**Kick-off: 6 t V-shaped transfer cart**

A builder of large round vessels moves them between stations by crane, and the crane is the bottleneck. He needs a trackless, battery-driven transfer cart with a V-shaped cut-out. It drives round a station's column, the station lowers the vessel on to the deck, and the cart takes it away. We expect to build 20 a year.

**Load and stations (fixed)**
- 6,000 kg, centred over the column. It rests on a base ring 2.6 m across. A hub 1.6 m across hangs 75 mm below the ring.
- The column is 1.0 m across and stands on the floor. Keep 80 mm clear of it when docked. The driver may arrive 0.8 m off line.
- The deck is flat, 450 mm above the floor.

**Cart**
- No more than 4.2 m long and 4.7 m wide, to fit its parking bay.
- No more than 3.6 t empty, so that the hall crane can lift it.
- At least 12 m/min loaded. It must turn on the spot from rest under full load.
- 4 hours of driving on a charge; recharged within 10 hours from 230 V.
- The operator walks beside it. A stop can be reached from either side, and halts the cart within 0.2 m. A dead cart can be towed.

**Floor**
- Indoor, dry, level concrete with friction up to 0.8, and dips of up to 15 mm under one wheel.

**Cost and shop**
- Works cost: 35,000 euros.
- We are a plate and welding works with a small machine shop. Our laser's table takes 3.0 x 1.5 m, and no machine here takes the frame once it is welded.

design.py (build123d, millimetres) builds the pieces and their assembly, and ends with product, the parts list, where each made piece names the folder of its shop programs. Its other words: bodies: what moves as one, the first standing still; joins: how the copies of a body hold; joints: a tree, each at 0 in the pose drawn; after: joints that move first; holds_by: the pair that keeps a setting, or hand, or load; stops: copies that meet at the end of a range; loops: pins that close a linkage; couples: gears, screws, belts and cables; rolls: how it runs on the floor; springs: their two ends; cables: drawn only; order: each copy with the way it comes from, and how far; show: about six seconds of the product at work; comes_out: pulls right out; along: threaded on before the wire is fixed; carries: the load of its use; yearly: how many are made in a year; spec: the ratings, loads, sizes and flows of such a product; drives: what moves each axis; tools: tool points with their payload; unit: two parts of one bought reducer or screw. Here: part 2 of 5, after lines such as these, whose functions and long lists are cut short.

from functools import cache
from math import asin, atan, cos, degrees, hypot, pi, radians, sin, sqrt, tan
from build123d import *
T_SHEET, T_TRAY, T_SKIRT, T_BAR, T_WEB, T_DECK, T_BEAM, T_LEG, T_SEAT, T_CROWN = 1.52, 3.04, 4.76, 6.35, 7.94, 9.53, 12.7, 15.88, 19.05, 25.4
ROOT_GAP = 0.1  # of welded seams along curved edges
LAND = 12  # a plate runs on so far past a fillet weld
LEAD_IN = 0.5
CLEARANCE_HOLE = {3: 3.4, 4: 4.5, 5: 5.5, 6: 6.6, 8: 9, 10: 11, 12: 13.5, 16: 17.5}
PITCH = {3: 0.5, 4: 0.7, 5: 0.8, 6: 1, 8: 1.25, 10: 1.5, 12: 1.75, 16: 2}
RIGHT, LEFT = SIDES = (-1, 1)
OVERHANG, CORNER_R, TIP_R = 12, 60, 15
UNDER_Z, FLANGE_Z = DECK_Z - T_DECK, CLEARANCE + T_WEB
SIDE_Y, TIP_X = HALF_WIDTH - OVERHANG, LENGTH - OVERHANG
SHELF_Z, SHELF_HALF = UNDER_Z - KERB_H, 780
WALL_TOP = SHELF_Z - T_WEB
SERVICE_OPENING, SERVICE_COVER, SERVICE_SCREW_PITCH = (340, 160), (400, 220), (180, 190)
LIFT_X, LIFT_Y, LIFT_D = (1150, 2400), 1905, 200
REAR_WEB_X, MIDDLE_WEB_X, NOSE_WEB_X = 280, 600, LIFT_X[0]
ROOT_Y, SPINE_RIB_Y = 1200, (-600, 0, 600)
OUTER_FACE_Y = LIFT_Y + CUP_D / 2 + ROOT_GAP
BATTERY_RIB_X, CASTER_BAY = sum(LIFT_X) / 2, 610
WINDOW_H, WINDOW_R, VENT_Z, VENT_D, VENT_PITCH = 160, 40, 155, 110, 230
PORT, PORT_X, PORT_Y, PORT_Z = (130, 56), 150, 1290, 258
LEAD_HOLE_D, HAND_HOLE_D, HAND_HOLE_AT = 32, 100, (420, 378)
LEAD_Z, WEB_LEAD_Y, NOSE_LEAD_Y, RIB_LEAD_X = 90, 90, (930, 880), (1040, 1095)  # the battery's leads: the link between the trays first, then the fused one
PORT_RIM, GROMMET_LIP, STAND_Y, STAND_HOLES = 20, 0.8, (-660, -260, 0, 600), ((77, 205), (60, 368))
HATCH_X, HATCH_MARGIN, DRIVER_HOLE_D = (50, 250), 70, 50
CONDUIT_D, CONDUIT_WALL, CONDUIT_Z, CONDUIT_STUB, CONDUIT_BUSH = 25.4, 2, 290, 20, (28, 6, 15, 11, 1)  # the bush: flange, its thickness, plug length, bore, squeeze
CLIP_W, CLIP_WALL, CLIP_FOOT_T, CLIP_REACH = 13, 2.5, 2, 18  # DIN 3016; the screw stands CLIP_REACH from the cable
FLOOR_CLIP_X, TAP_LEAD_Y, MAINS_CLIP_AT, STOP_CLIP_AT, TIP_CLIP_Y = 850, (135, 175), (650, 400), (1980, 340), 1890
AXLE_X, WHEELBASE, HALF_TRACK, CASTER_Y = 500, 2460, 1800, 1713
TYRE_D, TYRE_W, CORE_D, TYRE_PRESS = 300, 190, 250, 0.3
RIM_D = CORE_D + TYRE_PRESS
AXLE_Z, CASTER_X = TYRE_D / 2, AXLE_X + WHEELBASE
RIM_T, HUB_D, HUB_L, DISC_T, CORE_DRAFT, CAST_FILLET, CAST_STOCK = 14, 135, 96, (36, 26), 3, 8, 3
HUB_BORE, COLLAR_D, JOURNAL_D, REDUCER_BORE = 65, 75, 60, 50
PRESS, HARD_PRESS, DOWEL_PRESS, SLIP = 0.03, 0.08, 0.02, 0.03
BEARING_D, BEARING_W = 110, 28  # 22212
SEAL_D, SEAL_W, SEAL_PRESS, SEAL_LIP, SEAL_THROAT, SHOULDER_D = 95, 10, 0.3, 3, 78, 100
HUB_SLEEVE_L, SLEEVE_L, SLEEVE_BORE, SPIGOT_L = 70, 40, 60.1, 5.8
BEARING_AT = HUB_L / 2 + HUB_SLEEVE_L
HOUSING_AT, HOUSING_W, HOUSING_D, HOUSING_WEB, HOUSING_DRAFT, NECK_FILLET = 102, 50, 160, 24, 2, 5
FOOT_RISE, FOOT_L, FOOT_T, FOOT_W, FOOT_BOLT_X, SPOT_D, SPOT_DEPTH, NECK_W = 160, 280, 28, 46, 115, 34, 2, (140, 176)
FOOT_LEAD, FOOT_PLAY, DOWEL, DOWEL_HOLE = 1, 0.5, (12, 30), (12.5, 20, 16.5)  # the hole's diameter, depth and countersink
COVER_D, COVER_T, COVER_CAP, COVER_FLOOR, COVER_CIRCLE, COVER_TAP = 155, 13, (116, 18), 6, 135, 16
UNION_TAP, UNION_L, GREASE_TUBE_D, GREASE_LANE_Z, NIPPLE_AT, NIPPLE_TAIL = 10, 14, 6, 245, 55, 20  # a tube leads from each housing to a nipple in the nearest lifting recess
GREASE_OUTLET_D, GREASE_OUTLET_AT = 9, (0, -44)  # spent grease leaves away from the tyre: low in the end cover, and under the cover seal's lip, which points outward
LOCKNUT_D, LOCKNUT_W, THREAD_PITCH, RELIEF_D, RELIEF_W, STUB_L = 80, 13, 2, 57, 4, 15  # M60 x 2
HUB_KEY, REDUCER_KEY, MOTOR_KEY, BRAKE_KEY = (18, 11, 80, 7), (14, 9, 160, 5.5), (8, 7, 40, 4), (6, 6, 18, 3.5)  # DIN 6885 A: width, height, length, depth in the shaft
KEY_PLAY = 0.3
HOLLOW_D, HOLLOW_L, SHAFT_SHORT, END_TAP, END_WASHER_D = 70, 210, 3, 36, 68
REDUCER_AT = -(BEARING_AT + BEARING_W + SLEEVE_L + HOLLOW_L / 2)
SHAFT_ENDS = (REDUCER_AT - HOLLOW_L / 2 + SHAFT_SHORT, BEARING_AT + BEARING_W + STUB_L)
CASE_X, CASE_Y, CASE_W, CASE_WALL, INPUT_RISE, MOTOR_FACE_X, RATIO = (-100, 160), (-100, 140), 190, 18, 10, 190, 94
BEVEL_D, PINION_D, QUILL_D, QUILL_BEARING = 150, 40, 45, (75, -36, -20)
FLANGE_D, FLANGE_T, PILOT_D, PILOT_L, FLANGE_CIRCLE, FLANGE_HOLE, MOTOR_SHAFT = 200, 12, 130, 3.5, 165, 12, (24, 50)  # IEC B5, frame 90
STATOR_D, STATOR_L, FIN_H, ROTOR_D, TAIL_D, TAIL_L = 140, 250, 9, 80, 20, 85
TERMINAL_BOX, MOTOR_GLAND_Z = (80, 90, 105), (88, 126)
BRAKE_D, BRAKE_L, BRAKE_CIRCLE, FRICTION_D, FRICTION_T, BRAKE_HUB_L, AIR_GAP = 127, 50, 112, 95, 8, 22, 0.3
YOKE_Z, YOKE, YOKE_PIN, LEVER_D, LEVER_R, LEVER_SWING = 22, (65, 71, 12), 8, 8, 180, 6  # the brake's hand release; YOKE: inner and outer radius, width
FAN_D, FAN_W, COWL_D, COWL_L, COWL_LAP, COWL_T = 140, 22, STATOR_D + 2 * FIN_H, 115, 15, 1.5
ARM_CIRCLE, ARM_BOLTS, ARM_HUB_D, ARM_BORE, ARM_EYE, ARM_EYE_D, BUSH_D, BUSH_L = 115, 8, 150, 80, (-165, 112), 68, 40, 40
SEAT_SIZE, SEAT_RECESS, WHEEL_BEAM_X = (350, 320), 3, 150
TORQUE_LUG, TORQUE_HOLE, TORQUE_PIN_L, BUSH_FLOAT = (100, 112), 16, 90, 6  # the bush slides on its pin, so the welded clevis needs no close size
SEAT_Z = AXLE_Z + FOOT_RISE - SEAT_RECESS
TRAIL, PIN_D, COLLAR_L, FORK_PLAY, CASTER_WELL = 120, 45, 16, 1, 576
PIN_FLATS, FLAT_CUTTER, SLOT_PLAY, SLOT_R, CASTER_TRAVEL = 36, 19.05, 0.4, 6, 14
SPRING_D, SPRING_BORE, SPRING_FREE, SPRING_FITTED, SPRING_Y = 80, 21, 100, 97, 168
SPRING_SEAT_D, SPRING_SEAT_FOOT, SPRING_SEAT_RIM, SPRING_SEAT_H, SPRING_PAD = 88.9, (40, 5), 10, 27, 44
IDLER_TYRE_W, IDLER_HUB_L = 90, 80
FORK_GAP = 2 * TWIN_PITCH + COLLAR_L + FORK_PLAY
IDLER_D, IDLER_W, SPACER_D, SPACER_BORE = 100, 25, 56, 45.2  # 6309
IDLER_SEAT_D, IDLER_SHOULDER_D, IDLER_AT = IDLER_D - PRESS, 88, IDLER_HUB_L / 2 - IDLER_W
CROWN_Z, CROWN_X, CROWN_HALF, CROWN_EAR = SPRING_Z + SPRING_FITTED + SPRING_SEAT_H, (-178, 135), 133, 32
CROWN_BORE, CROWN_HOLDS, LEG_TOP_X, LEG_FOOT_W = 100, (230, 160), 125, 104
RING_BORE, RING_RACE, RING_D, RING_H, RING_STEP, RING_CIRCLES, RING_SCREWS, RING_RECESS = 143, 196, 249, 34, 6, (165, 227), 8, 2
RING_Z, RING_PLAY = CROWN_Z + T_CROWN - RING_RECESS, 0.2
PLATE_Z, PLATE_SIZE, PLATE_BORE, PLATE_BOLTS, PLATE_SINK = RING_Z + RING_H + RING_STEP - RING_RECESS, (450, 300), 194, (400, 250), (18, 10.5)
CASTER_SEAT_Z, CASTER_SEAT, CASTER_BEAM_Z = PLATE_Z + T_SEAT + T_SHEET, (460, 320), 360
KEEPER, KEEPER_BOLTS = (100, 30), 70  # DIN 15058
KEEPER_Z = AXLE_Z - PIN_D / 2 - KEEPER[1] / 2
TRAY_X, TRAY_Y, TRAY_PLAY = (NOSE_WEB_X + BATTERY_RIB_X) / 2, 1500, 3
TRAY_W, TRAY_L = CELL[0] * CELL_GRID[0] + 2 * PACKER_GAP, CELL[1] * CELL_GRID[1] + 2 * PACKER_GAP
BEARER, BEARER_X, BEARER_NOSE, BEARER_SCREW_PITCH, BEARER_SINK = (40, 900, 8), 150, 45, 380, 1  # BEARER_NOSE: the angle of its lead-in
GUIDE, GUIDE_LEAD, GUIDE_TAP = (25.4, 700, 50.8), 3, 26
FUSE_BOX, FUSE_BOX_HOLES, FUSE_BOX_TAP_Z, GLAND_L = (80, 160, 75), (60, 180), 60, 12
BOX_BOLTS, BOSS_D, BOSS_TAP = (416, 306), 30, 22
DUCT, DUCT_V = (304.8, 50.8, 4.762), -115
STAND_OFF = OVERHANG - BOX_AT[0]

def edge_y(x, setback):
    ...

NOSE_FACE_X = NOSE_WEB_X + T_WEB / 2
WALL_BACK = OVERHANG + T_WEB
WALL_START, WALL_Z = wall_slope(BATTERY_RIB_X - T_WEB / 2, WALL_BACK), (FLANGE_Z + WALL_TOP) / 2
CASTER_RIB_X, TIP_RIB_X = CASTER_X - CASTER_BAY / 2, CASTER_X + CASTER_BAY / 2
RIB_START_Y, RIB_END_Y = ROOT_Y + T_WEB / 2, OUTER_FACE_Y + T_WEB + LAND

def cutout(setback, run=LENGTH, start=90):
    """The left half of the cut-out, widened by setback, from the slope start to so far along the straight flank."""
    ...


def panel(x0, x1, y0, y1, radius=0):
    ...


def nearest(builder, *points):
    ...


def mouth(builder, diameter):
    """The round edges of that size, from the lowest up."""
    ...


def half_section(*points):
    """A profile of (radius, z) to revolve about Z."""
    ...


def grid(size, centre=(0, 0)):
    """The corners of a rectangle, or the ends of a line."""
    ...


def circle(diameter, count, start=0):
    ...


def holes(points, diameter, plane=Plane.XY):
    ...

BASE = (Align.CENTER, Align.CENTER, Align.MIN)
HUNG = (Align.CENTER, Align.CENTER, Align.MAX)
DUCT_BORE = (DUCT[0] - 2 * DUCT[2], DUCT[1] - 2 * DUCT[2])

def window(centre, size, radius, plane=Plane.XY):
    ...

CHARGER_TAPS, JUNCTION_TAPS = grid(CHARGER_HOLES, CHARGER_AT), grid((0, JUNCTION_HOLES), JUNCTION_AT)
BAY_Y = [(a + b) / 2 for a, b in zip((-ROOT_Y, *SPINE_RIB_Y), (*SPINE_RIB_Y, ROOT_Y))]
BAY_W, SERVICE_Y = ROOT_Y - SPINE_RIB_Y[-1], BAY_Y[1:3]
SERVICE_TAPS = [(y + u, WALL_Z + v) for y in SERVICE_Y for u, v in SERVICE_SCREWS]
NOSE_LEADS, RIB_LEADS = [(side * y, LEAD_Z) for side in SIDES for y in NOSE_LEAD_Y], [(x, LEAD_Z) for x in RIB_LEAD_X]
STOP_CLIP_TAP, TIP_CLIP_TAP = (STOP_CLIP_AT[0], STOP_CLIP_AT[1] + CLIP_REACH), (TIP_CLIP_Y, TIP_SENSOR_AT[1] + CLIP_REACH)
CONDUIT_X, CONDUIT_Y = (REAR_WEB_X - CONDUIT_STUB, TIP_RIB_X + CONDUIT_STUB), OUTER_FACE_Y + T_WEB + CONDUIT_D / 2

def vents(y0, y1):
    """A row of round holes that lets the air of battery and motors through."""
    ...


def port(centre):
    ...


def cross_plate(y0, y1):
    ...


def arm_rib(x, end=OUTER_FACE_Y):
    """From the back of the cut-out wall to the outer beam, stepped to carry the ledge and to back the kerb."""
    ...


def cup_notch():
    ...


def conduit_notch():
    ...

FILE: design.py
def make_nose_web():
    with BuildPart() as web:
        with BuildSketch():
            add(panel(T_WEB / 2 - ROOT_Y, ROOT_Y - T_WEB / 2, FLANGE_Z, UNDER_Z))
            add(panel(-SHELF_HALF - ROOT_GAP, SHELF_HALF + ROOT_GAP, WALL_TOP, UNDER_Z), mode=Mode.SUBTRACT)
            for y in SERVICE_Y:
                add(window((y, WALL_Z), SERVICE_OPENING, WINDOW_R), mode=Mode.SUBTRACT)
            add(holes(SERVICE_TAPS, 8), mode=Mode.SUBTRACT)
            add(holes(NOSE_LEADS, LEAD_HOLE_D), mode=Mode.SUBTRACT)
        extrude(amount=T_WEB / 2, both=True)
    return web.part


def spine_rib(x0, x1, top, window_end):
    with BuildSketch() as outline:
        add(panel(x0 + T_WEB / 2, x1 - T_WEB / 2, FLANGE_Z, top))
        add(panel(x0 + HATCH_MARGIN, window_end - HATCH_MARGIN, (FLANGE_Z + top - WINDOW_H) / 2, (FLANGE_Z + top + WINDOW_H) / 2, WINDOW_R), mode=Mode.SUBTRACT)
    return outline.sketch


def make_spine_rib():
    with BuildPart() as rib:
        extrude(spine_rib(REAR_WEB_X, MIDDLE_WEB_X, UNDER_Z, MIDDLE_WEB_X), T_WEB / 2, both=True)
    return rib.part


def make_shelf_rib():
    with BuildPart() as rib:
        with BuildSketch():
            add(spine_rib(MIDDLE_WEB_X, NOSE_WEB_X, WALL_TOP, RIB_LEAD_X[0]))
            add(holes(RIB_LEADS, LEAD_HOLE_D), mode=Mode.SUBTRACT)
        extrude(amount=T_WEB / 2, both=True)
    return rib.part


def make_root_beam():
    with BuildPart() as beam:
        with BuildSketch():
            add(panel(OVERHANG + T_SKIRT, NOSE_FACE_X + T_WEB, FLANGE_Z, UNDER_Z))
            add(port(PORT_X), mode=Mode.SUBTRACT)
            add(vents(MIDDLE_WEB_X, NOSE_WEB_X), mode=Mode.SUBTRACT)
            add(holes([EYE_AT], DRIVER_HOLE_D), mode=Mode.SUBTRACT)  # a straight driver reaches the torque pin
        extrude(amount=T_WEB / 2, both=True)
    return beam.part


def make_rear_rib():
    with BuildPart() as rib:
        with BuildSketch():
            add(cross_plate(RIB_START_Y, RIB_END_Y))
            add(port(PORT_Y), mode=Mode.SUBTRACT)
            add(conduit_notch(), mode=Mode.SUBTRACT)
            add(holes(JUNCTION_TAPS + [STOP_CLIP_TAP], 6), mode=Mode.SUBTRACT)
        extrude(amount=T_WEB / 2, both=True)
    return rib.part


def make_root_rib():
    with BuildPart() as rib:
        with BuildSketch():
            add(cross_plate(RIB_START_Y, OUTER_FACE_Y))
            add(cup_notch(), mode=Mode.SUBTRACT)
        extrude(amount=T_WEB / 2, both=True)
    return rib.part


def make_battery_rib():
    with BuildPart() as rib:
        extrude(arm_rib(BATTERY_RIB_X), T_WEB / 2, both=True)
    return rib.part


def make_lifting_rib():
    with BuildPart() as rib:
        with BuildSketch():
            add(arm_rib(LIFT_X[1]))
            add(cup_notch(), mode=Mode.SUBTRACT)
        extrude(amount=T_WEB / 2, both=True)
    return rib.part


def make_caster_rib():
    with BuildPart() as rib:
        extrude(arm_rib(CASTER_RIB_X), T_WEB / 2, both=True)
    return rib.part


def make_tip_rib():
    with BuildPart() as rib:
        with BuildSketch():
            add(arm_rib(TIP_RIB_X, RIB_END_Y))
            add(conduit_notch(), mode=Mode.SUBTRACT)
            add(holes([TIP_CLIP_TAP], 6), mode=Mode.SUBTRACT)
        extrude(amount=T_WEB / 2, both=True)
    return rib.part


def make_outer_beam():
    ribs = (REAR_WEB_X, NOSE_WEB_X, BATTERY_RIB_X, LIFT_X[1], CASTER_RIB_X, TIP_RIB_X)
    with BuildPart() as beam:
        with BuildSketch():
            add(panel(REAR_WEB_X + T_WEB / 2, TIP_RIB_X - T_WEB / 2, FLANGE_Z, UNDER_Z))
            for x0, x1 in zip(ribs, ribs[1:]):
                add(vents(x0, x1), mode=Mode.SUBTRACT)
            add(holes([HAND_HOLE_AT], HAND_HOLE_D), mode=Mode.SUBTRACT)  # reaches the stop button's nut
        extrude(amount=T_WEB / 2, both=True)
    return beam.part


def make_cable_conduit():
    """Carries the tip's three leads along the outer beam."""
    with BuildPart() as conduit:
        with BuildSketch():
            Circle(CONDUIT_D / 2)
            Circle(CONDUIT_D / 2 - CONDUIT_WALL, mode=Mode.SUBTRACT)
        extrude(amount=CONDUIT_X[1] - CONDUIT_X[0])
    return conduit.part


def make_conduit_bush():
    flange_d, flange_t, length, bore, squeeze = CONDUIT_BUSH
    plug_r = CONDUIT_D / 2 - CONDUIT_WALL + squeeze
    with BuildPart() as bush:
        revolve(half_section((bore / 2, -length), (plug_r - 2 * squeeze, -length), (plug_r, 4 * squeeze - length), (plug_r, 0), (flange_d / 2, 0), (flange_d / 2, flange_t), (bore / 2, flange_t)), Axis.Z)
    return bush.part


def make_cable_stand():
    """Stands out from the rear web, and carries the cables across the spine."""
    (_, low), (ear_x, high) = STAND_HOLES
    rim, web, top = LEAD_HOLE_D / 2 + LAND, REAR_WEB_X - T_WEB / 2, PORT_Z + PORT[1] / 2 + PORT_RIM
    with BuildPart() as stand:
        with BuildSketch() as outline:
            Polygon((web, low - rim), (web, top), (ear_x + rim, top), (ear_x + rim, high + rim), (ear_x - rim, high + rim), (ear_x - rim, low - rim), align=None)
            fillet([corner for corner in outline.vertices() if corner.X < web - 1], PORT_RIM)
            add(port(PORT_X), mode=Mode.SUBTRACT)
            add(holes(STAND_HOLES, LEAD_HOLE_D), mode=Mode.SUBTRACT)
        extrude(amount=T_WEB / 2, both=True)
    return stand.part


def make_cable_bracket():
    """Keeps the cables off the drive set."""
    half = PORT[1] / 2 + PORT_RIM
    with BuildPart() as bracket:
        with BuildSketch() as outline:
            add(panel(RIB_START_Y, PORT_Y + PORT[0] / 2 + PORT_RIM, PORT_Z - half, PORT_Z + half))
            fillet(outline.vertices().group_by(Axis.X)[-1], WINDOW_R)
            add(port(PORT_Y), mode=Mode.SUBTRACT)
        extrude(amount=T_WEB / 2, both=True)
    return bracket.part


REDUCER_Y = HALF_TRACK + REDUCER_AT
ADJUSTER_AT = (REDUCER_Y, AXLE_Z + INPUT_RISE + LEVER_R)


def make_wheel_beam():
    with BuildPart() as beam:
        with BuildSketch():
            add(panel(RIB_START_Y, OUTER_FACE_Y, SEAT_Z, UNDER_Z))
            add(panel(HALF_TRACK - SEAT_SIZE[1] / 2 - ROOT_GAP, HALF_TRACK + SEAT_SIZE[1] / 2 + ROOT_GAP, SEAT_Z, SEAT_Z + T_SEAT), mode=Mode.SUBTRACT)
            add(holes([ADJUSTER_AT], 8), mode=Mode.SUBTRACT)  # in the front beam it anchors the brake's release cable
        extrude(amount=T_BEAM / 2, both=True)
    return beam.part


SEAT_TAPS, SEAT_DOWELS = (grid((pitch, 2 * HOUSING_AT + HOUSING_W)) for pitch in (2 * FOOT_BOLT_X, 0))
SEAT_CHANNEL, SEAT_HOLDS = FOOT_L + FOOT_PLAY, grid((SEAT_SIZE[0] - 2 * LAND, SEAT_SIZE[1] - 4 * LAND))


def make_wheel_seat():
    """Its machined face looks to +z; dowels lead the housings in, and the channel's shoulders take the drive's thrust."""
    with BuildPart() as seat:
        Box(*SEAT_SIZE, T_SEAT, align=HUNG)
        Box(SEAT_CHANNEL, SEAT_SIZE[1], SEAT_RECESS, align=HUNG, mode=Mode.SUBTRACT)
        chamfer(seat.edges().filter_by(Axis.Y).group_by(Axis.Z)[-1].sort_by(Axis.X)[1:3], FOOT_LEAD)
        extrude(holes(SEAT_TAPS, 16), -T_SEAT, mode=Mode.SUBTRACT)
        extrude(holes(SEAT_DOWELS, DOWEL[0]), -T_SEAT, mode=Mode.SUBTRACT)
        extrude(holes(SEAT_HOLDS, CLEARANCE_HOLE[6]), -T_SEAT, mode=Mode.SUBTRACT)  # for the mill's screws and the welding jig's pins
    return seat.part


EYE_AT = (AXLE_X + ARM_EYE[0], AXLE_Z + ARM_EYE[1])


def make_torque_lug():
    """One on each side of the torque arm's bush."""
    x0 = REAR_WEB_X + T_WEB / 2
    with BuildPart() as lug:
        with BuildSketch() as outline:
            add(panel(x0, x0 + TORQUE_LUG[0], SEAT_Z - TORQUE_LUG[1], SEAT_Z))
            fillet(nearest(outline, (x0 + TORQUE_LUG[0], 0)), WINDOW_R)
            add(holes([EYE_AT], TORQUE_HOLE), mode=Mode.SUBTRACT)
        extrude(amount=T_SEAT / 2, both=True)
    return lug.part


def make_caster_beam():
    half = (CASTER_BAY - T_WEB) / 2
    with BuildPart() as beam:
        with BuildSketch():
            add(panel(-half, half, CASTER_BEAM_Z, UNDER_Z))
        extrude(amount=T_BEAM / 2, both=True)
    return beam.part


CASTER_TAPS = grid(PLATE_BOLTS)


def make_caster_seat():
    with BuildPart() as seat:
        with BuildSketch():
            RectangleRounded(*CASTER_SEAT, LAND)
            add(holes(CASTER_TAPS, 16), mode=Mode.SUBTRACT)
        extrude(amount=T_SEAT)
    return seat.part


BEARER_Y, BEARER_HOLES = TRAY_Y + (TRAY_L - BEARER[1]) / 2, [(0, k * BEARER_SCREW_PITCH) for k in (-1, 0, 1)]
BEARER_TAPS = [(TRAY_X + way * BEARER_X, BEARER_Y + y) for way in (-1, 1) for _, y in BEARER_HOLES]
BEARER_SINK_D = 2.24 * 6 + 2 * BEARER_SINK  # ISO 10642, M6
GUIDE_X, GUIDE_DRILL = TRAY_W / 2 + T_TRAY + TRAY_PLAY + GUIDE[0] / 2, GUIDE_TAP + 4 * PITCH[12]


def make_tray_bearer():
    """A slide strip on the arm's flange; its nose is at -y."""
    width, length, thickness = BEARER
    with BuildPart() as bearer:
        with BuildSketch(Plane.YZ):
            Polygon((-length / 2, 0), (length / 2, 0), (length / 2, thickness), (thickness / tan(radians(BEARER_NOSE)) - length / 2, thickness), align=None)
        extrude(amount=width / 2, both=True)
        with Locations(Plane.XY.offset(thickness)), Locations(*BEARER_HOLES):
            CounterSinkHole(CLEARANCE_HOLE[6] / 2, BEARER_SINK_D / 2, counter_sink_angle=90)
    return bearer.part


def make_tray_guide():
    """Leads the tray in along its +x face; the tray's front is bolted to its end, at y = 0."""
    width, length, height = GUIDE
    with BuildPart() as guide:
        with BuildSketch() as plan:
            add(panel(-width / 2, width / 2, 0, length))
            chamfer(nearest(plan, (width / 2, 0)), GUIDE_LEAD)
        extrude(amount=height / 2, both=True)
        extrude(holes([(0, 0)], 12, Plane.XZ), -GUIDE_TAP, mode=Mode.SUBTRACT)
        extrude(holes([(0, 0)], 10.2, Plane.XZ), -GUIDE_DRILL, mode=Mode.SUBTRACT)
    return guide.part


FUSE_BOX_AT = [(RIB_LEAD_X[1], y) for y in SERVICE_Y]
FLOOR_CLIPS = {  # on the spine's flange: the cable's place, and the turn that brings the screw beside it
    "battery": [((FLOOR_CLIP_X, side * WEB_LEAD_Y), 90 + 90 * side) for side in SIDES], "mains": [(MAINS_CLIP_AT, -90)], "tap": [((FLOOR_CLIP_X, y), 0) for y in TAP_LEAD_Y]}
FLOOR_CLIP_TAPS = [tuple(Vector(spot) + Vector(0, CLIP_REACH).rotate(Axis.Z, turn))[:2] for clips in FLOOR_CLIPS.values() for spot, turn in clips]
FLANGE_TAPS = [tap for spot in FUSE_BOX_AT for tap in grid(FUSE_BOX_HOLES, spot)] + FLOOR_CLIP_TAPS
INSIDE_X, INSIDE_Y = OVERHANG + T_SKIRT + ROOT_GAP, SIDE_Y - T_SKIRT - ROOT_GAP


def make_spine_flange():
    """Closes the spine's box girder."""
    with BuildPart() as flange:
        with BuildSketch():
            add(panel(INSIDE_X, NOSE_FACE_X, -ROOT_Y, ROOT_Y))
            for y in BAY_Y:
                hatches = [(*HATCH_X, HATCH_MARGIN), (REAR_WEB_X + HATCH_MARGIN, MIDDLE_WEB_X - HATCH_MARGIN, HATCH_MARGIN)]
                if y not in SERVICE_Y:  # the service bays have a floor
                    hatches.append((MIDDLE_WEB_X + HATCH_MARGIN, NOSE_WEB_X - 2 * HATCH_MARGIN, 2 * HATCH_MARGIN))  # the arms' twist comes in at the nose
                for x0, x1, margin in hatches:
                    add(panel(x0, x1, y - BAY_W / 2 + margin, y + BAY_W / 2 - margin, WINDOW_R), mode=Mode.SUBTRACT)
            add(holes(FLANGE_TAPS, 6), mode=Mode.SUBTRACT)
        extrude(amount=T_WEB / 2, both=True)
    return flange.part


def make_corner_flange():
    y0, y1 = ROOT_Y + HATCH_MARGIN, OUTER_FACE_Y - WINDOW_R
    with BuildPart() as flange:
        with BuildSketch() as plan:
            add(panel(INSIDE_X, NOSE_FACE_X, ROOT_Y, INSIDE_Y))
            fillet(nearest(plan, (INSIDE_X, INSIDE_Y)), CORNER_R - T_SKIRT)
            add(panel(*HATCH_X, y0, y1, WINDOW_R), mode=Mode.SUBTRACT)
            add(panel(REAR_WEB_X + T_WEB / 2 + LAND, NOSE_WEB_X - WINDOW_R, y0, y1 + WINDOW_R / 2, WINDOW_R), mode=Mode.SUBTRACT)  # the drive set's well
        extrude(amount=T_WEB / 2, both=True)
    return flange.part


def make_arm_flange():
    tip = TIP_X - T_SKIRT - ROOT_GAP
    with BuildPart() as flange:
        with BuildSketch():
            add(panel(NOSE_FACE_X, tip, 0, INSIDE_Y))
            add(cutout(OVERHANG), mode=Mode.SUBTRACT)  # a sill under the battery's cover
            add(cutout(WALL_BACK + ROOT_GAP, start=WALL_START), mode=Mode.SUBTRACT)
            add(holes(BEARER_TAPS, 6), mode=Mode.SUBTRACT)
            add(holes([(CASTER_X, CASTER_Y)], CASTER_WELL), mode=Mode.SUBTRACT)  # the caster's well
            for x0, x1 in ((BATTERY_RIB_X, LIFT_X[1]), (LIFT_X[1], CASTER_RIB_X)):
                add(panel(x0 + HATCH_MARGIN, x1 - HATCH_MARGIN, edge_y(x1, 2 * HATCH_MARGIN), OUTER_FACE_Y - HATCH_MARGIN, WINDOW_R), mode=Mode.SUBTRACT)
            add(panel(TIP_RIB_X + WINDOW_R, tip - WINDOW_R, edge_y(tip, 2 * HATCH_MARGIN), OUTER_FACE_Y, WINDOW_R), mode=Mode.SUBTRACT)
        extrude(amount=T_WEB / 2, both=True)
    return flange.part


def make_box_boss():
    with BuildPart() as boss:
        Cylinder(BOSS_D / 2, STAND_OFF, align=HUNG)
        chamfer(boss.edges().filter_by(GeomType.CIRCLE).sort_by(Axis.Z)[-1], LEAD_IN)
        Cylinder(5, BOSS_TAP, align=HUNG, mode=Mode.SUBTRACT)
        revolve(half_section((0, 0), (0, -BOSS_TAP - 8.5), (4.25, -BOSS_TAP - 6), (4.25, 0)), Axis.Z, mode=Mode.SUBTRACT)
    return boss.part


def make_cable_duct():
    with BuildPart() as duct:
        with BuildSketch():
            RectangleRounded(*DUCT[:2], 2 * DUCT[2])
            RectangleRounded(*DUCT_BORE, DUCT[2], mode=Mode.SUBTRACT)
        extrude(amount=-STAND_OFF)
    return duct.part


def grommet(length, width):
    with BuildPart() as bush:
        for grow, z0, z1, mode in ((2 * GROMMET_LIP, -T_WEB / 2 - 2, -T_WEB / 2, Mode.ADD), (0, -T_WEB / 2, T_WEB / 2, Mode.ADD), (12, T_WEB / 2, T_WEB / 2 + 3, Mode.ADD), (-8, -T_WEB, T_WEB, Mode.SUBTRACT)):
            with BuildSketch(Plane.XY.offset(z0)):
                SlotOverall(length + grow, width + grow) if length > width else Circle((width + grow) / 2)
            extrude(amount=z1 - z0, mode=mode)
    return bush.part


def make_duct_grommet():
    """Lines the side plate's opening; the plate's outer face is z = 0."""
    with BuildPart() as edging:
        extrude(window((0, 0), DUCT_BORE, DUCT[2]), -T_SKIRT)
        extrude(window((0, 0), DUCT[:2], 2 * DUCT[2], Plane.XY.offset(-T_SKIRT)), -3)
        extrude(window((0, 0), [size - 6 for size in DUCT_BORE], DUCT[2]), -2 * T_SKIRT, mode=Mode.SUBTRACT)
    return edging.part


def make_port_grommet():
    return grommet(*PORT)


def make_lead_grommet():
    return grommet(LEAD_HOLE_D, LEAD_HOLE_D)


def clip_height(diameter):
    return diameter / 2 + CLIP_WALL


def cable_clip(diameter):
    """Band and rubber lining are drawn as one; the cable runs along x"""
    with BuildPart() as clip:
        with BuildSketch(Plane.YZ):
            add(panel(0, CLIP_REACH + CLIP_W / 2, 0, CLIP_FOOT_T))
            with Locations((0, clip_height(diameter))):
                Circle(clip_height(diameter))
                Circle(diameter / 2, mode=Mode.SUBTRACT)
        extrude(amount=CLIP_W / 2, both=True)
        extrude(holes([(0, CLIP_REACH)], CLEARANCE_HOLE[6]), CLIP_FOOT_T, mode=Mode.SUBTRACT)
    return clip.part


# ---------------------------------------------------------------- wheels, each about Z

def ring(bore, diameter, z0, z1, edge=0):
    with BuildPart() as body:
        with BuildSketch(Plane.XZ) as section:
            add(panel(bore / 2, diameter / 2, z0, z1))
            if edge:
                chamfer(section.vertices(), edge)
        revolve(axis=Axis.Z)
    return body.part


def core_casting(width, hub_l):
    """The cast steel blank of a wheel."""
    slope, hub_z, rim_z = tan(radians(CORE_DRAFT)), hub_l / 2 + CAST_STOCK, width / 2 + CAST_STOCK
    hub_root = (HUB_D / 2 + slope * (hub_z - DISC_T[0] / 2), DISC_T[0] / 2)
    rim_root = (CORE_D / 2 - RIM_T - slope * (rim_z - DISC_T[1] / 2), DISC_T[1] / 2)
    upper = [(0, hub_z), (HUB_D / 2, hub_z), hub_root, rim_root, (CORE_D / 2 - RIM_T, rim_z), (CORE_D / 2 + CAST_STOCK, rim_z)]
    with BuildPart() as casting:
        with BuildSketch(Plane.XZ) as section:
            Polygon(*((r, -z) for r, z in upper), (CORE_D / 2 + CAST_STOCK + rim_z * tan(radians(1.5)), 0), *upper[::-1], align=None)
            fillet(nearest(section, *((r, way * z) for r, z in (hub_root, rim_root) for way in (-1, 1))), CAST_FILLET)
        revolve(axis=Axis.Z)
    return casting.part


def turned_core(bore, width, hub_l):
    with BuildPart() as core:
        add(core_casting(width, hub_l))
        with BuildSketch(Plane.XZ) as section:
            add(panel(bore / 2, RIM_D / 2, -width / 2, width / 2))
            chamfer(section.vertices().group_by(Axis.X)[-1], 2 * LEAD_IN)
            for way in (-1, 1):
                add(panel(0, HUB_D / 2 + 2 * CAST_FILLET, *sorted((way * hub_l / 2, way * width))), mode=Mode.SUBTRACT)
            chamfer(section.vertices().group_by(Axis.X)[0], LEAD_IN)
        revolve(axis=Axis.Z, mode=Mode.INTERSECT)
    return core.part


def keyway(key, shaft_d, length):
    """The groove for that key in a hub, toward +x."""
    with BuildPart() as groove:
        extrude(panel(0, keyway_floor(key, shaft_d), -key[0] / 2, key[0] / 2), length / 2, both=True)
    return groove.part


def keyway_floor(key, shaft_d):
    return shaft_d / 2 - key[3] + key[1] + KEY_PLAY


def key_bar(key):
    """A parallel key along Z, standing on x = 0."""
    with BuildPart() as bar:
        with BuildSketch(Plane.YZ):
            SlotOverall(key[2], key[0], rotation=90)
        extrude(amount=key[1])
    return bar.part


def make_drive_core():
    with BuildPart() as core:
        add(turned_core(HUB_BORE, TYRE_W, HUB_L))
        add(keyway(HUB_KEY, HUB_BORE, TYRE_W), mode=Mode.SUBTRACT)
    return core.part


def make_caster_core():
    with BuildPart() as core:
        add(turned_core(IDLER_SEAT_D, IDLER_TYRE_W, IDLER_HUB_L))
        add(ring(IDLER_SHOULDER_D, IDLER_D, -IDLER_AT, IDLER_AT))  # the shoulder between the bearings
    return core.part


def press_on_tyre(width):
    """The band is sold with a bore of CORE_D and grips by the whole of TYRE_PRESS; it is drawn as the rim stretches it"""
    bore, band = (RIM_D - HARD_PRESS) / 2, CORE_D / 2 + 6
    with BuildPart() as tyre:
        with BuildSketch(Plane.XZ) as section:
            upper = [(bore, width / 2), (band, width / 2), (TYRE_D / 2, width / 2 - 4)]
            Polygon(*((r, -z) for r, z in upper), *upper[::-1], align=None)
            fillet(section.vertices().group_by(Axis.X)[-1], 5)
        revolve(axis=Axis.Z)
    return tyre.part


def make_drive_tyre():
    return press_on_tyre(TYRE_W)


def make_caster_tyre():
    return press_on_tyre(IDLER_TYRE_W)


def outer_ring(diameter, width, race):
    return ring(race, diameter, 0, width, 1)


def inner_ring(bore, width, shoulder, race):
    """With its balls or rollers drawn as one band"""
    with BuildPart() as body:
        add(ring(bore, shoulder, 0, width, 1))
        add(ring(shoulder - 2, race - 0.1, 3, width - 3))
    return body.part


# ---------------------------------------------------------------- drive set

SHAFT_STEPS = [  # (diameter, the station at which it ends), from the reducer's end outward
    (REDUCER_BORE - SLIP, REDUCER_AT + HOLLOW_L / 2 + 1), (JOURNAL_D + PRESS / 2, -BEARING_AT), (COLLAR_D, -HUB_L / 2), (HUB_BORE + PRESS, HUB_L / 2 - 2),
    (JOURNAL_D + PRESS / 2, BEARING_AT + BEARING_W - RELIEF_W / 2), (RELIEF_D, BEARING_AT + BEARING_W + RELIEF_W / 2), (JOURNAL_D, SHAFT_ENDS[1])]
CENTRE_HOLE, END_DRILL = (8, 60), END_TAP + 4 * PITCH[16]  # mouth and angle
SHAFT_KEYS = ((HUB_KEY, HUB_BORE, 0), (REDUCER_KEY, REDUCER_BORE, REDUCER_AT))


def shaft_profile(stock=0):
    """(radius, z) along the shaft, with a lead-in on each end and step; stock is left on the seats that are ground."""
    steps = [(d / 2, z, 0 if d in (RELIEF_D, JOURNAL_D) else stock) for d, z in SHAFT_STEPS]
    points = [(steps[0][0] - 1, SHAFT_ENDS[0]), (steps[0][0] + stock, SHAFT_ENDS[0] + 1 + stock)]
    for (r, z, left), (after, _, next_left) in zip(steps, steps[1:]):
        if after > r:
            points += [(r + left, z), (after - LEAD_IN, z), (after + next_left, z + LEAD_IN + next_left)]
        else:
            points += [(r + left, z - LEAD_IN - left), (r - LEAD_IN, z), (after + next_left, z)]
    return points + [(JOURNAL_D / 2, SHAFT_ENDS[1] - 1.5), (JOURNAL_D / 2 - 1.5, SHAFT_ENDS[1])]


def make_drive_shaft():
    z0, z1 = SHAFT_ENDS
    drill_r, drill_z = (16 - PITCH[16]) / 2, z0 + END_DRILL
    with BuildPart() as shaft:
        revolve(half_section((0, drill_z + 0.6 * drill_r), (drill_r, drill_z), (drill_r, z0 + END_TAP), (8, z0 + END_TAP), (8, z0), *shaft_profile(),
                             (CENTRE_HOLE[0] / 2, z1), (0, z1 - CENTRE_HOLE[0] / 2 / tan(radians(CENTRE_HOLE[1] / 2)))), Axis.Z)
        for key, diameter, z in SHAFT_KEYS:
            with Locations((diameter / 2 - key[3], 0, z)):
                add(key_bar(key), mode=Mode.SUBTRACT)
    return shaft.part


def make_hub_key():
    return key_bar(HUB_KEY)


def make_reducer_key():
    return key_bar(REDUCER_KEY)


def make_motor_key():
    return key_bar(MOTOR_KEY)


def make_brake_key():
    return key_bar(BRAKE_KEY)


def make_hub_sleeve():
    with BuildPart() as sleeve:
        add(ring(SLEEVE_BORE, COLLAR_D, 0, HUB_SLEEVE_L, LEAD_IN))
    return sleeve.part


def make_seal_sleeve():
    with BuildPart() as sleeve:
        add(ring(SLEEVE_BORE, COLLAR_D, 0, SLEEVE_L, LEAD_IN))
    return sleeve.part


def housing_casting():
    """Boss, neck and foot, drafted both ways from the middle; the foot is at +y."""
    middle = Plane.XY.offset(HOUSING_W / 2)
    with BuildPart() as casting:
        with BuildSketch(middle):
            Circle(HOUSING_D / 2)
        extrude(amount=HOUSING_W / 2 + CAST_STOCK, both=True, taper=HOUSING_DRAFT)
        with BuildSketch(middle):
            add(panel(-FOOT_L / 2 - CAST_STOCK, FOOT_L / 2 + CAST_STOCK, FOOT_RISE - FOOT_T, FOOT_RISE + CAST_STOCK))
        extrude(amount=FOOT_W / 2, both=True, taper=HOUSING_DRAFT)
        with BuildSketch(middle):
            root, top = HOUSING_D / 8, FOOT_RISE - FOOT_T / 2
            Polygon((-NECK_W[0] / 2, root), (NECK_W[0] / 2, root), (NECK_W[1] / 2, top), (-NECK_W[1] / 2, top), align=None)
        extrude(amount=HOUSING_WEB / 2, both=True, taper=HOUSING_DRAFT)
        fillet(casting.edges(Select.NEW), NECK_FILLET)
    return casting.part


BEARING_SEAT_Z = BEARING_AT - HOUSING_AT

HOUSING_BORE = [(BEARING_D / 2 + LEAD_IN, HOUSING_W), (BEARING_D / 2, HOUSING_W - LEAD_IN), (BEARING_D / 2, BEARING_SEAT_Z), (SHOULDER_D / 2, BEARING_SEAT_Z),
                (SHOULDER_D / 2, SEAL_LIP + SEAL_W), (SEAL_D / 2 + LEAD_IN, SEAL_LIP + SEAL_W), (SEAL_D / 2, SEAL_LIP + SEAL_W - LEAD_IN), (SEAL_D / 2, SEAL_LIP),
                (SEAL_THROAT / 2, SEAL_LIP), (SEAL_THROAT / 2, 0)]
COVER_HOLES = circle(COVER_CIRCLE, 4, 45)
UNION_Z = BEARING_SEAT_Z + BEARING_W / 2
SPOT_Y = FOOT_RISE - FOOT_T + SPOT_DEPTH
DOWEL_SEAT = Plane((0, FOOT_RISE, HOUSING_W / 2), x_dir=(1, 0, 0), z_dir=(0, 1, 0))


def make_bearing_housing():
    sole = Plane.XZ.offset(-FOOT_RISE)
    bolts = grid((2 * FOOT_BOLT_X, 0), (0, HOUSING_W / 2))
    with BuildPart() as housing:
        add(housing_casting())
        with BuildSketch() as outline:
            add(panel(-FOOT_L / 2, FOOT_L / 2, -HOUSING_D, FOOT_RISE))
            chamfer(outline.vertices().group_by(Axis.Y)[-1], FOOT_LEAD)
        extrude(amount=HOUSING_W, mode=Mode.INTERSECT)
        with Locations(DOWEL_SEAT):
            CounterSinkHole(DOWEL_HOLE[0] / 2, DOWEL_HOLE[2] / 2, DOWEL_HOLE[1], 90)
        revolve(half_section((0, HOUSING_W), *HOUSING_BORE, (0, 0)), Axis.Z, mode=Mode.SUBTRACT)
        extrude(holes(bolts, CLEARANCE_HOLE[16], sole), FOOT_T + 1, mode=Mode.SUBTRACT)
        extrude(holes(bolts, SPOT_D, sole.offset(FOOT_RISE - SPOT_Y)), SPOT_DEPTH + 1, mode=Mode.SUBTRACT)
        face = Plane.XY.offset(HOUSING_W)
        extrude(holes(COVER_HOLES, 8, face), -COVER_TAP, mode=Mode.SUBTRACT)
        extrude(holes(COVER_HOLES, 6.8, face), -COVER_TAP - 4 * PITCH[8], mode=Mode.SUBTRACT)
        flank = Plane.YZ.offset(HOUSING_D / 2)  # grease way to the bearing's groove
        extrude(holes([(0, UNION_Z)], 6, flank), -UNION_TAP, mode=Mode.SUBTRACT)
        extrude(holes([(0, UNION_Z)], 5, flank), -HOUSING_D / 2, mode=Mode.SUBTRACT)
    return housing.part


SPIGOT_R = (BEARING_D - 2 * SLIP) / 2
COVER_OUTSIDE = [(SPIGOT_R - LEAD_IN, -SPIGOT_L), (SPIGOT_R, LEAD_IN - SPIGOT_L), (SPIGOT_R, 0), (COVER_D / 2 - LEAD_IN, 0), (COVER_D / 2, LEAD_IN),
                 (COVER_D / 2, COVER_T - LEAD_IN), (COVER_D / 2 - LEAD_IN, COVER_T)]
SEAL_COVER_BORE = [(SHOULDER_D / 2, -SPIGOT_L), (SHOULDER_D / 2, 0), (SEAL_D / 2 + LEAD_IN, 0), (SEAL_D / 2, LEAD_IN), (SEAL_D / 2, SEAL_W), (SEAL_THROAT / 2, SEAL_W), (SEAL_THROAT / 2, COVER_T)]
END_COVER_CAP = [(COVER_CAP[0] / 2, COVER_T), (COVER_CAP[0] / 2, COVER_CAP[1] - 2), (COVER_CAP[0] / 2 - 2, COVER_CAP[1])]
END_COVER_DEPTH = COVER_CAP[1] - COVER_FLOOR


def make_seal_cover():
    with BuildPart() as cover:
        revolve(half_section(*COVER_OUTSIDE, *SEAL_COVER_BORE[::-1]), Axis.Z)
        extrude(holes(COVER_HOLES, CLEARANCE_HOLE[8]), COVER_T, mode=Mode.SUBTRACT)
    return cover.part


def make_end_cover():
    with BuildPart() as cover:
        revolve(half_section(*COVER_OUTSIDE, *END_COVER_CAP, (0, COVER_CAP[1]), (0, END_COVER_DEPTH), (SHOULDER_D / 2, END_COVER_DEPTH), (SHOULDER_D / 2, -SPIGOT_L)), Axis.Z)
        extrude(holes(COVER_HOLES, CLEARANCE_HOLE[8]), COVER_T, mode=Mode.SUBTRACT)
        extrude(holes([GREASE_OUTLET_AT], GREASE_OUTLET_D), COVER_CAP[1], mode=Mode.SUBTRACT)
    return cover.part


def make_roller_outer_ring():
    return outer_ring(BEARING_D, BEARING_W, BEARING_D - 14)


def make_roller_inner_ring():
    return inner_ring(JOURNAL_D, BEARING_W, COLLAR_D, BEARING_D - 14)


def make_lip_seal():
    r0, r1 = COLLAR_D / 2, (SEAL_D + SEAL_PRESS) / 2
    with BuildPart() as seal:
        revolve(half_section((r0 + 2, 0), (r1, 0), (r1, SEAL_W), (r1 - 2, SEAL_W), (r1 - 2, 2.5), (r0 + 4, 2.5), (r0 + 3, SEAL_W - 1), (r0, SEAL_W - 2), (r0, SEAL_W - 3)), Axis.Z)
    return seal.part


def make_locknut():
    with BuildPart() as nut:
        add(ring(JOURNAL_D, LOCKNUT_D, 0, LOCKNUT_W, 1))
        with PolarLocations(LOCKNUT_D / 2, 4):
            Box(6, 7, LOCKNUT_W, align=BASE, mode=Mode.SUBTRACT)
    return nut.part


def make_grease_union():
    with BuildPart() as union:
        with BuildSketch():
            RegularPolygon(5, 6, major_radius=False)
        extrude(amount=5)
        revolve(half_section((0, -6), (3, -6), (3, 0), (4.8, 0), (4.8, UNION_L), (0, UNION_L)), Axis.Z)
        Cylinder(1.5, 2 * UNION_L, mode=Mode.SUBTRACT)
    return union.part


def make_grease_nipple():
    """Screwed into the floor of a lifting recess, clear of the shackle."""
    with BuildPart() as nipple:
        with BuildSketch():
            RegularPolygon(6, 6, major_radius=False)
        extrude(amount=4)
        revolve(half_section((0, -NIPPLE_TAIL), (4, -NIPPLE_TAIL), (4, -6), (5, -6), (5, 0), (3, 4), (2.2, 7), (3.2, 9), (2, 11), (0, 11)), Axis.Z)
        Cylinder(1.5, NIPPLE_TAIL, align=HUNG, mode=Mode.SUBTRACT)
    return nipple.part


def make_end_washer():
    with BuildPart() as washer:
        with BuildSketch():
            Circle(END_WASHER_D / 2)
            Circle(CLEARANCE_HOLE[16] / 2, mode=Mode.SUBTRACT)
        extrude(amount=T_WEB)
    return washer.part


ARM_HOLES, FLANGE_HOLES = circle(ARM_CIRCLE, ARM_BOLTS, 45), circle(FLANGE_CIRCLE, 4, 45)
MOTOR_FACE = Plane((MOTOR_FACE_X, INPUT_RISE, 0), x_dir=(0, 0, -1), z_dir=(1, 0, 0))
PINION_REACH = MOTOR_FACE_X - BEVEL_D / 2 + 25


def make_torque_arm():
    with BuildPart() as arm:
        with BuildSketch():
            reach, turn = hypot(*ARM_EYE), Vector(ARM_EYE).get_signed_angle(Vector(1, 0))
            lean = degrees(asin((ARM_HUB_D - ARM_EYE_D) / 2 / reach))
            Circle(ARM_HUB_D / 2)
            add(holes([ARM_EYE], ARM_EYE_D))
            hub, eye = ([Vector(centre) + Vector(d / 2, 0).rotate(Axis.Z, turn + way * (90 - lean)) for way in (-1, 1)] for centre, d in (((0, 0), ARM_HUB_D), (ARM_EYE, ARM_EYE_D)))
            Polygon(hub[0], eye[0], eye[1], hub[1], align=None)
            Circle(ARM_BORE / 2, mode=Mode.SUBTRACT)
            add(holes(ARM_HOLES, CLEARANCE_HOLE[12]), mode=Mode.SUBTRACT)
            add(holes([ARM_EYE], BUSH_D), mode=Mode.SUBTRACT)
        extrude(amount=T_BEAM / 2, both=True)
        chamfer(mouth(arm, BUSH_D)[-1], LEAD_IN)
    return arm.part


def make_torque_bush():
    with BuildPart() as bush:
        add(ring(TORQUE_HOLE, BUSH_D + HARD_PRESS, 4 - BUSH_L / 2, BUSH_L / 2 - 4, 1))
        add(ring(TORQUE_HOLE, 26, -BUSH_L / 2, BUSH_L / 2, LEAD_IN))
    return bush.part


def make_torque_pin():
    with BuildPart() as pin:  # ISO 7379
        r, end = TORQUE_HOLE / 2 - 0.02, -TORQUE_PIN_L - 18
        revolve(half_section((0, end), (6, end), (6, -TORQUE_PIN_L), (r - LEAD_IN, -TORQUE_PIN_L), (r, LEAD_IN - TORQUE_PIN_L), (r, 0), (12, 0), (12, 11), (0, 11)), Axis.Z)
        with BuildSketch(Plane.XY.offset(11)):
            RegularPolygon(4, 6, major_radius=False)
        extrude(amount=-6, mode=Mode.SUBTRACT)
    return pin.part


def make_reducer_case():
    """The hollow shaft lies along Z, the motor toward +x."""
    with BuildPart() as case:
        extrude(panel(*CASE_X, *CASE_Y, 45), CASE_W / 2, both=True)
        chamfer(case.edges().filter_by(Plane.XY), 4)
        with BuildSketch(MOTOR_FACE):
            Circle(FLANGE_D / 2)
        extrude(amount=-FLANGE_T - 6)
        with BuildSketch(MOTOR_FACE):
            Circle(STATOR_D / 2)
        extrude(amount=CASE_X[1] - MOTOR_FACE_X - CASE_WALL / 2)
        with Locations(Location((CASE_X[1] / 2, CASE_Y[1], 0), (-90, 0, 0))):  # breather
            Cylinder(9, 16, align=BASE)
        extrude(panel(CASE_X[0] + CASE_WALL, CASE_X[1] - CASE_WALL, CASE_Y[0] + CASE_WALL, CASE_Y[1] - CASE_WALL, 30), CASE_W / 2 - CASE_WALL - 6, both=True, mode=Mode.SUBTRACT)
        Cylinder(HOLLOW_D / 2 + 0.05, CASE_W, mode=Mode.SUBTRACT)
        extrude(holes([(0, 0)], PILOT_D, MOTOR_FACE), -PILOT_L - LEAD_IN, mode=Mode.SUBTRACT)
        extrude(holes([(0, 0)], QUILL_D + 0.1, MOTOR_FACE), -MOTOR_FACE_X / 2, mode=Mode.SUBTRACT)
        with Locations(MOTOR_FACE):
            add(ring(QUILL_D, QUILL_BEARING[0] + 0.1, QUILL_BEARING[1] - 0.05, QUILL_BEARING[2] + 0.05), mode=Mode.SUBTRACT)
        extrude(holes(FLANGE_HOLES, 10, MOTOR_FACE), -FLANGE_T - 6, mode=Mode.SUBTRACT)
        for way in (-1, 1):
            extrude(holes(ARM_HOLES, 12, Plane.XY.offset(way * CASE_W / 2)), -way * (CASE_WALL + 3), mode=Mode.SUBTRACT)
    return case.part


def make_reducer_output():
    """The hollow shaft with its bevel wheel; the teeth and the two helical stages aren't drawn"""
    with BuildPart() as output:
        add(ring(REDUCER_BORE, HOLLOW_D, -HOLLOW_L / 2, HOLLOW_L / 2, LEAD_IN))
        add(ring(HOLLOW_D - 2, BEVEL_D, PINION_D / 2 + 1, PINION_D + 5, 2))
        add(keyway(REDUCER_KEY, REDUCER_BORE, HOLLOW_L), mode=Mode.SUBTRACT)
    return output.part


def make_reducer_input():
    """Quill, bearing and pinion; the motor's flange is at z = 0."""
    end, quill = -PILOT_L - 1, -MOTOR_SHAFT[1] - 15
    with BuildPart() as pinion:
        revolve(half_section((0, -PINION_REACH), (PINION_D / 2, -PINION_REACH), (PINION_D / 2, 30 - PINION_REACH), (15, 30 - PINION_REACH), (15, quill), (QUILL_D / 2, quill),
                             (QUILL_D / 2, end), (MOTOR_SHAFT[0] / 2, end), (MOTOR_SHAFT[0] / 2, -MOTOR_SHAFT[1] - 2), (0, -MOTOR_SHAFT[1] - 2)), Axis.Z)
        add(ring(QUILL_D, *QUILL_BEARING))
        add(keyway(MOTOR_KEY, MOTOR_SHAFT[0], 2 * MOTOR_SHAFT[1]), mode=Mode.SUBTRACT)
    return pinion.part


BRAKE_HOLES = circle(BRAKE_CIRCLE, 3, 30)
MOTOR_GLAND_Y, MOTOR_GLAND_X = PORT_Z - AXLE_Z - INPUT_RISE, TERMINAL_BOX[0] / 2 + 16
MOTOR_KEY_AT = (MOTOR_SHAFT[0] / 2 - MOTOR_KEY[3], 0, MOTOR_KEY[2] / 2 + 3 - MOTOR_SHAFT[1])
BRAKE_KEY_AT = (TAIL_D / 2 - BRAKE_KEY[3], 0, STATOR_L + BRAKE_HUB_L / 2)
BRAKE_LEAD_Z, FAN_Z = STATOR_L + BRAKE_L - 15, STATOR_L + TAIL_L - FAN_W
COWL_SEATS = [Plane((x, y, STATOR_L - COWL_LAP / 2), z_dir=(x, y, 0)) for x, y in circle(COWL_D, 3, 30)]


def make_motor_stator():
    with BuildPart() as stator:
        revolve(half_section((0, -PILOT_L), (PILOT_D / 2 - SLIP, -PILOT_L), (PILOT_D / 2 - SLIP, 0), (FLANGE_D / 2, 0), (FLANGE_D / 2, FLANGE_T), (STATOR_D / 2, FLANGE_T),
                             (STATOR_D / 2, STATOR_L), (0, STATOR_L)), Axis.Z)
        with BuildSketch(Plane.XY.offset(3 * FLANGE_T)):
            for start in range(-30, 330, 90):  # cooling fins, clear of the flange's screws
                with PolarLocations(STATOR_D / 2, 5, start, 75):
                    Rectangle(2 * FIN_H, 3)
        extrude(amount=STATOR_L - 3 * FLANGE_T - 2 * COWL_LAP)
        with BuildSketch(Plane.XY.offset(STATOR_L)):  # the cowl stands on three bosses; between them its air leaves over the fins
            with PolarLocations(COWL_D / 2, len(COWL_SEATS), 30):
                Rectangle(3 * FIN_H, 12)
            Circle(COWL_D / 2, mode=Mode.INTERSECT)
        extrude(amount=-COWL_LAP)
        with Locations((0, MOTOR_GLAND_Y - 6, TERMINAL_BOX[2])):
            Box(TERMINAL_BOX[0], 2 * (MOTOR_GLAND_Y - STATOR_D / 2), TERMINAL_BOX[1])
        for z, diameter in zip(MOTOR_GLAND_Z, (26, 16)):  # power and Hall plugs, on either side
            extrude(holes([(MOTOR_GLAND_Y, z)], diameter, Plane.YZ), MOTOR_GLAND_X, both=True)
        revolve(half_section((0, -PILOT_L), (MOTOR_SHAFT[0] / 2 + 0.05, -PILOT_L), (MOTOR_SHAFT[0] / 2 + 0.05, 24), (ROTOR_D / 2 + 1, 24), (ROTOR_D / 2 + 1, STATOR_L - 24),
                             (TAIL_D / 2 + 0.05, STATOR_L - 24), (TAIL_D / 2 + 0.05, STATOR_L), (0, STATOR_L)), Axis.Z, mode=Mode.SUBTRACT)
        extrude(holes(FLANGE_HOLES, FLANGE_HOLE), FLANGE_T, mode=Mode.SUBTRACT)
        extrude(holes(BRAKE_HOLES, 6, Plane.XY.offset(STATOR_L)), -14, mode=Mode.SUBTRACT)
        with Locations(*COWL_SEATS):
            Cylinder(2, 8, align=HUNG, mode=Mode.SUBTRACT)
    return stator.part


def make_motor_rotor():
    r, tail = MOTOR_SHAFT[0] / 2, STATOR_L + TAIL_L
    with BuildPart() as rotor:
        revolve(half_section((0, -MOTOR_SHAFT[1]), (r - 1, -MOTOR_SHAFT[1]), (r, 1 - MOTOR_SHAFT[1]), (r, 24.1), (ROTOR_D / 2, 24.1), (ROTOR_D / 2, STATOR_L - 24.1),
                             (TAIL_D / 2, STATOR_L - 24.1), (TAIL_D / 2, tail - 1), (TAIL_D / 2 - 1, tail), (0, tail)), Axis.Z)
        for key, seat in ((MOTOR_KEY, MOTOR_KEY_AT), (BRAKE_KEY, BRAKE_KEY_AT)):
            with Locations(seat):
                add(key_bar(key), mode=Mode.SUBTRACT)
    return rotor.part


def make_brake_magnet():
    """Coil body, springs and pressure plate on three bushes, against the motor's end shield at z = 0; drawn as one and released"""
    plate = FRICTION_T + 2 * AIR_GAP
    with BuildPart() as magnet:
        add(ring(TAIL_D + 20, BRAKE_D - 6, plate, plate + 8))
        add(ring(TAIL_D + 20, BRAKE_D, plate + 8, BRAKE_L, 1))
        extrude(holes(BRAKE_HOLES, 11), plate + 8)
        extrude(holes(BRAKE_HOLES, CLEARANCE_HOLE[6]), BRAKE_L, mode=Mode.SUBTRACT)
        for way in (-1, 1):
            extrude(holes([(0, YOKE_Z)], YOKE_PIN + 0.1, Plane.YZ.offset(way * BRAKE_D / 2)), -way * YOKE_PIN, mode=Mode.SUBTRACT)
    return magnet.part


def make_brake_lever():
    """Hand release: a yoke that pivots on X. Tipped toward the motor, it draws the pressure plate back; the brake's springs return it."""
    inner, outer, width = YOKE
    with BuildPart() as lever:
        with BuildSketch():
            Circle(outer)
            Circle(inner, mode=Mode.SUBTRACT)
            add(panel(-outer, outer, -YOKE_PIN, outer), mode=Mode.INTERSECT)
        extrude(amount=width / 2, both=True)
        for way in (-1, 1):
            extrude(holes([(0, 0)], YOKE_PIN, Plane.YZ.offset(way * (inner + 1))), way * (BRAKE_D / 2 - YOKE_PIN - inner - 0.95))
        extrude(holes([(0, 0)], LEVER_D, Plane.XZ.offset(-inner - 1)), inner + 1 - LEVER_R)
        with Locations((0, LEVER_R)):  # eye for the wire's nipple
            Cylinder(LEVER_D, LEVER_D)
            Cylinder(1.5, LEVER_D, mode=Mode.SUBTRACT)
    return lever.part


ADJUSTER_L = (25, 20)  # thread and head


def make_cable_adjuster():
    with BuildPart() as adjuster:
        with BuildSketch():
            RegularPolygon(6.5, 6, major_radius=False)
        extrude(amount=4)  # its locknut, drawn as one with it
        revolve(half_section((0, -ADJUSTER_L[0]), (4, -ADJUSTER_L[0]), (4, 8), (5.5, 8), (5.5, ADJUSTER_L[1]), (0, ADJUSTER_L[1])), Axis.Z)
        Cylinder(1.5, 2 * sum(ADJUSTER_L), mode=Mode.SUBTRACT)
    return adjuster.part


def make_brake_disc():
    """The disc slides on the teeth of its hub; the two are drawn as one"""
    with BuildPart() as disc:
        add(ring(TAIL_D + 8, FRICTION_D, AIR_GAP, AIR_GAP + FRICTION_T))
        add(ring(TAIL_D - PRESS, TAIL_D + 16, AIR_GAP, BRAKE_HUB_L))
        add(keyway(BRAKE_KEY, TAIL_D, 2 * BRAKE_HUB_L), mode=Mode.SUBTRACT)
    return disc.part


def make_motor_fan():
    with BuildPart() as fan:
        add(ring(TAIL_D - HARD_PRESS, TAIL_D + 14, 0, FAN_W))
        add(ring(TAIL_D + 2, FAN_D - 20, 0, 2))
        with PolarLocations((FAN_D + TAIL_D + 8) / 4, 9):
            Box((FAN_D - TAIL_D - 8) / 2, 2, FAN_W, align=BASE)
    return fan.part


def make_fan_cowl():
    r = COWL_D / 2
    with BuildPart() as cowl:
        revolve(half_section((r, 0), (r + COWL_T, 0), (r + COWL_T, COWL_L - 6), (r - 5, COWL_L), (0, COWL_L), (0, COWL_L - COWL_T), (r - 6, COWL_L - COWL_T), (r, COWL_L - 7)), Axis.Z)
        extrude(holes([(0, 0)] + circle(50, 10) + circle(100, 20), 11, Plane.XY.offset(COWL_L)), -COWL_T, mode=Mode.SUBTRACT)  # air inlet
        extrude(holes([(0, BRAKE_LEAD_Z - STATOR_L + COWL_LAP)], 14, Plane.YZ), STATOR_D, both=True, mode=Mode.SUBTRACT)  # for the brake's lead
        extrude(panel(-LEVER_D, LEVER_D, 0, COWL_D), COWL_LAP + YOKE_Z + LEVER_D, mode=Mode.SUBTRACT)  # for its release lever
        with Locations((0, 0, COWL_LAP - STATOR_L)), Locations(*COWL_SEATS):
            Cylinder(CLEARANCE_HOLE[4] / 2, 4 * COWL_T, mode=Mode.SUBTRACT)
    return cowl.part


# ---------------------------------------------------------------- caster

KEEPER_TAPS = grid((KEEPER_BOLTS, 0), (-TRAIL, KEEPER_Z))
PIN_HALF, SLOT_W, SLOT_TOP, LEG_FOOT_Z = FORK_GAP / 2 + T_LEG, PIN_FLATS + SLOT_PLAY, AXLE_Z + PIN_D / 2 + CASTER_TRAVEL, KEEPER_Z - KEEPER[1] / 2
INNER_HOLES, OUTER_HOLES = (circle(diameter, RING_SCREWS) for diameter in RING_CIRCLES)
SPRINGS_AT = grid((0, 2 * SPRING_Y), (-TRAIL, 0))


def fork_leg(stock=0):
    """The axle's slot is open below, and its end is the bump stop; stock is left in it for the mill."""
    back, front, half = -TRAIL - LEG_FOOT_W / 2, -TRAIL + LEG_FOOT_W / 2, SLOT_W / 2 - stock
    with BuildPart() as leg:
        with BuildSketch() as outline:
            Polygon((back, LEG_FOOT_Z), (front, LEG_FOOT_Z), (LEG_TOP_X, CROWN_Z), (back, CROWN_Z), align=None)
            fillet(outline.vertices().group_by(Axis.Y)[0], LAND)
            add(panel(-TRAIL - half, -TRAIL + half, 0, SLOT_TOP - stock, SLOT_R - stock), mode=Mode.SUBTRACT)
            if not stock:
                chamfer(nearest(outline, *grid((SLOT_W, 0), (-TRAIL, LEG_FOOT_Z))), 2 * LEAD_IN)
            add(holes(KEEPER_TAPS, 10), mode=Mode.SUBTRACT)
        extrude(amount=T_LEG / 2, both=True)
    return leg.part


def make_fork_leg():
    """The two are welded to the crown on a gauge bar through their slots; the axle's play takes up what the welds draw."""
    return fork_leg()


def make_fork_crown():
    with BuildPart() as crown:
        with BuildSketch() as outline:
            add(panel(*CROWN_X, -CROWN_HALF, CROWN_HALF))
            add(panel(CROWN_X[0], -2 * TRAIL - CROWN_X[0], -SPRING_Y - CROWN_EAR, SPRING_Y + CROWN_EAR))  # an ear over each spring
            fillet(outline.vertices(), 2 * LAND)
            Circle(CROWN_BORE / 2, mode=Mode.SUBTRACT)
            add(holes(INNER_HOLES, 10), mode=Mode.SUBTRACT)
            add(holes(SPRINGS_AT, 12), mode=Mode.SUBTRACT)
            add(holes(grid(CROWN_HOLDS), CLEARANCE_HOLE[6]), mode=Mode.SUBTRACT)  # for the welding jig's pins and the mill's screws
        extrude(amount=-T_CROWN)
        Cylinder((RING_RACE + RING_PLAY) / 2, RING_RECESS, align=HUNG, mode=Mode.SUBTRACT)  # pilot for the inner ring
        chamfer(mouth(crown, RING_RACE + RING_PLAY)[-1], LEAD_IN)
    return crown.part


SPRING_SEAT_CONE = [(SPRING_SEAT_FOOT[0] / 2, 0), (SPRING_SEAT_FOOT[0] / 2, SPRING_SEAT_FOOT[1]), (SPRING_SEAT_D / 2, SPRING_SEAT_H - SPRING_SEAT_RIM)]


def make_spring_seat():
    """The head of its screw centres the spring."""
    with BuildPart() as seat:
        revolve(half_section((0, 0), *SPRING_SEAT_CONE, (SPRING_SEAT_D / 2, SPRING_SEAT_H - LEAD_IN), (SPRING_SEAT_D / 2 - LEAD_IN, SPRING_SEAT_H), (0, SPRING_SEAT_H)), Axis.Z)
        Cylinder(CLEARANCE_HOLE[12] / 2, SPRING_SEAT_H, align=BASE, mode=Mode.SUBTRACT)
    return seat.part


def make_caster_spring():
    return ring(SPRING_BORE, SPRING_D, 0, SPRING_FITTED)


def make_caster_plate():
    """The slewing ring's side is z = 0."""
    with BuildPart() as plate:
        with BuildSketch():
            RectangleRounded(*PLATE_SIZE, 2 * LAND)
            Circle(PLATE_BORE / 2, mode=Mode.SUBTRACT)
            add(holes(CASTER_TAPS, CLEARANCE_HOLE[16]), mode=Mode.SUBTRACT)
            add(holes(OUTER_HOLES, CLEARANCE_HOLE[10]), mode=Mode.SUBTRACT)
        extrude(amount=T_SEAT)
        Cylinder((RING_D + RING_PLAY) / 2, RING_RECESS, align=BASE, mode=Mode.SUBTRACT)  # pilot for the outer ring
        chamfer(mouth(plate, RING_D + RING_PLAY)[0], LEAD_IN)
        extrude(holes(OUTER_HOLES, PLATE_SINK[0], Plane.XY.offset(T_SEAT)), -PLATE_SINK[1], mode=Mode.SUBTRACT)
    return plate.part
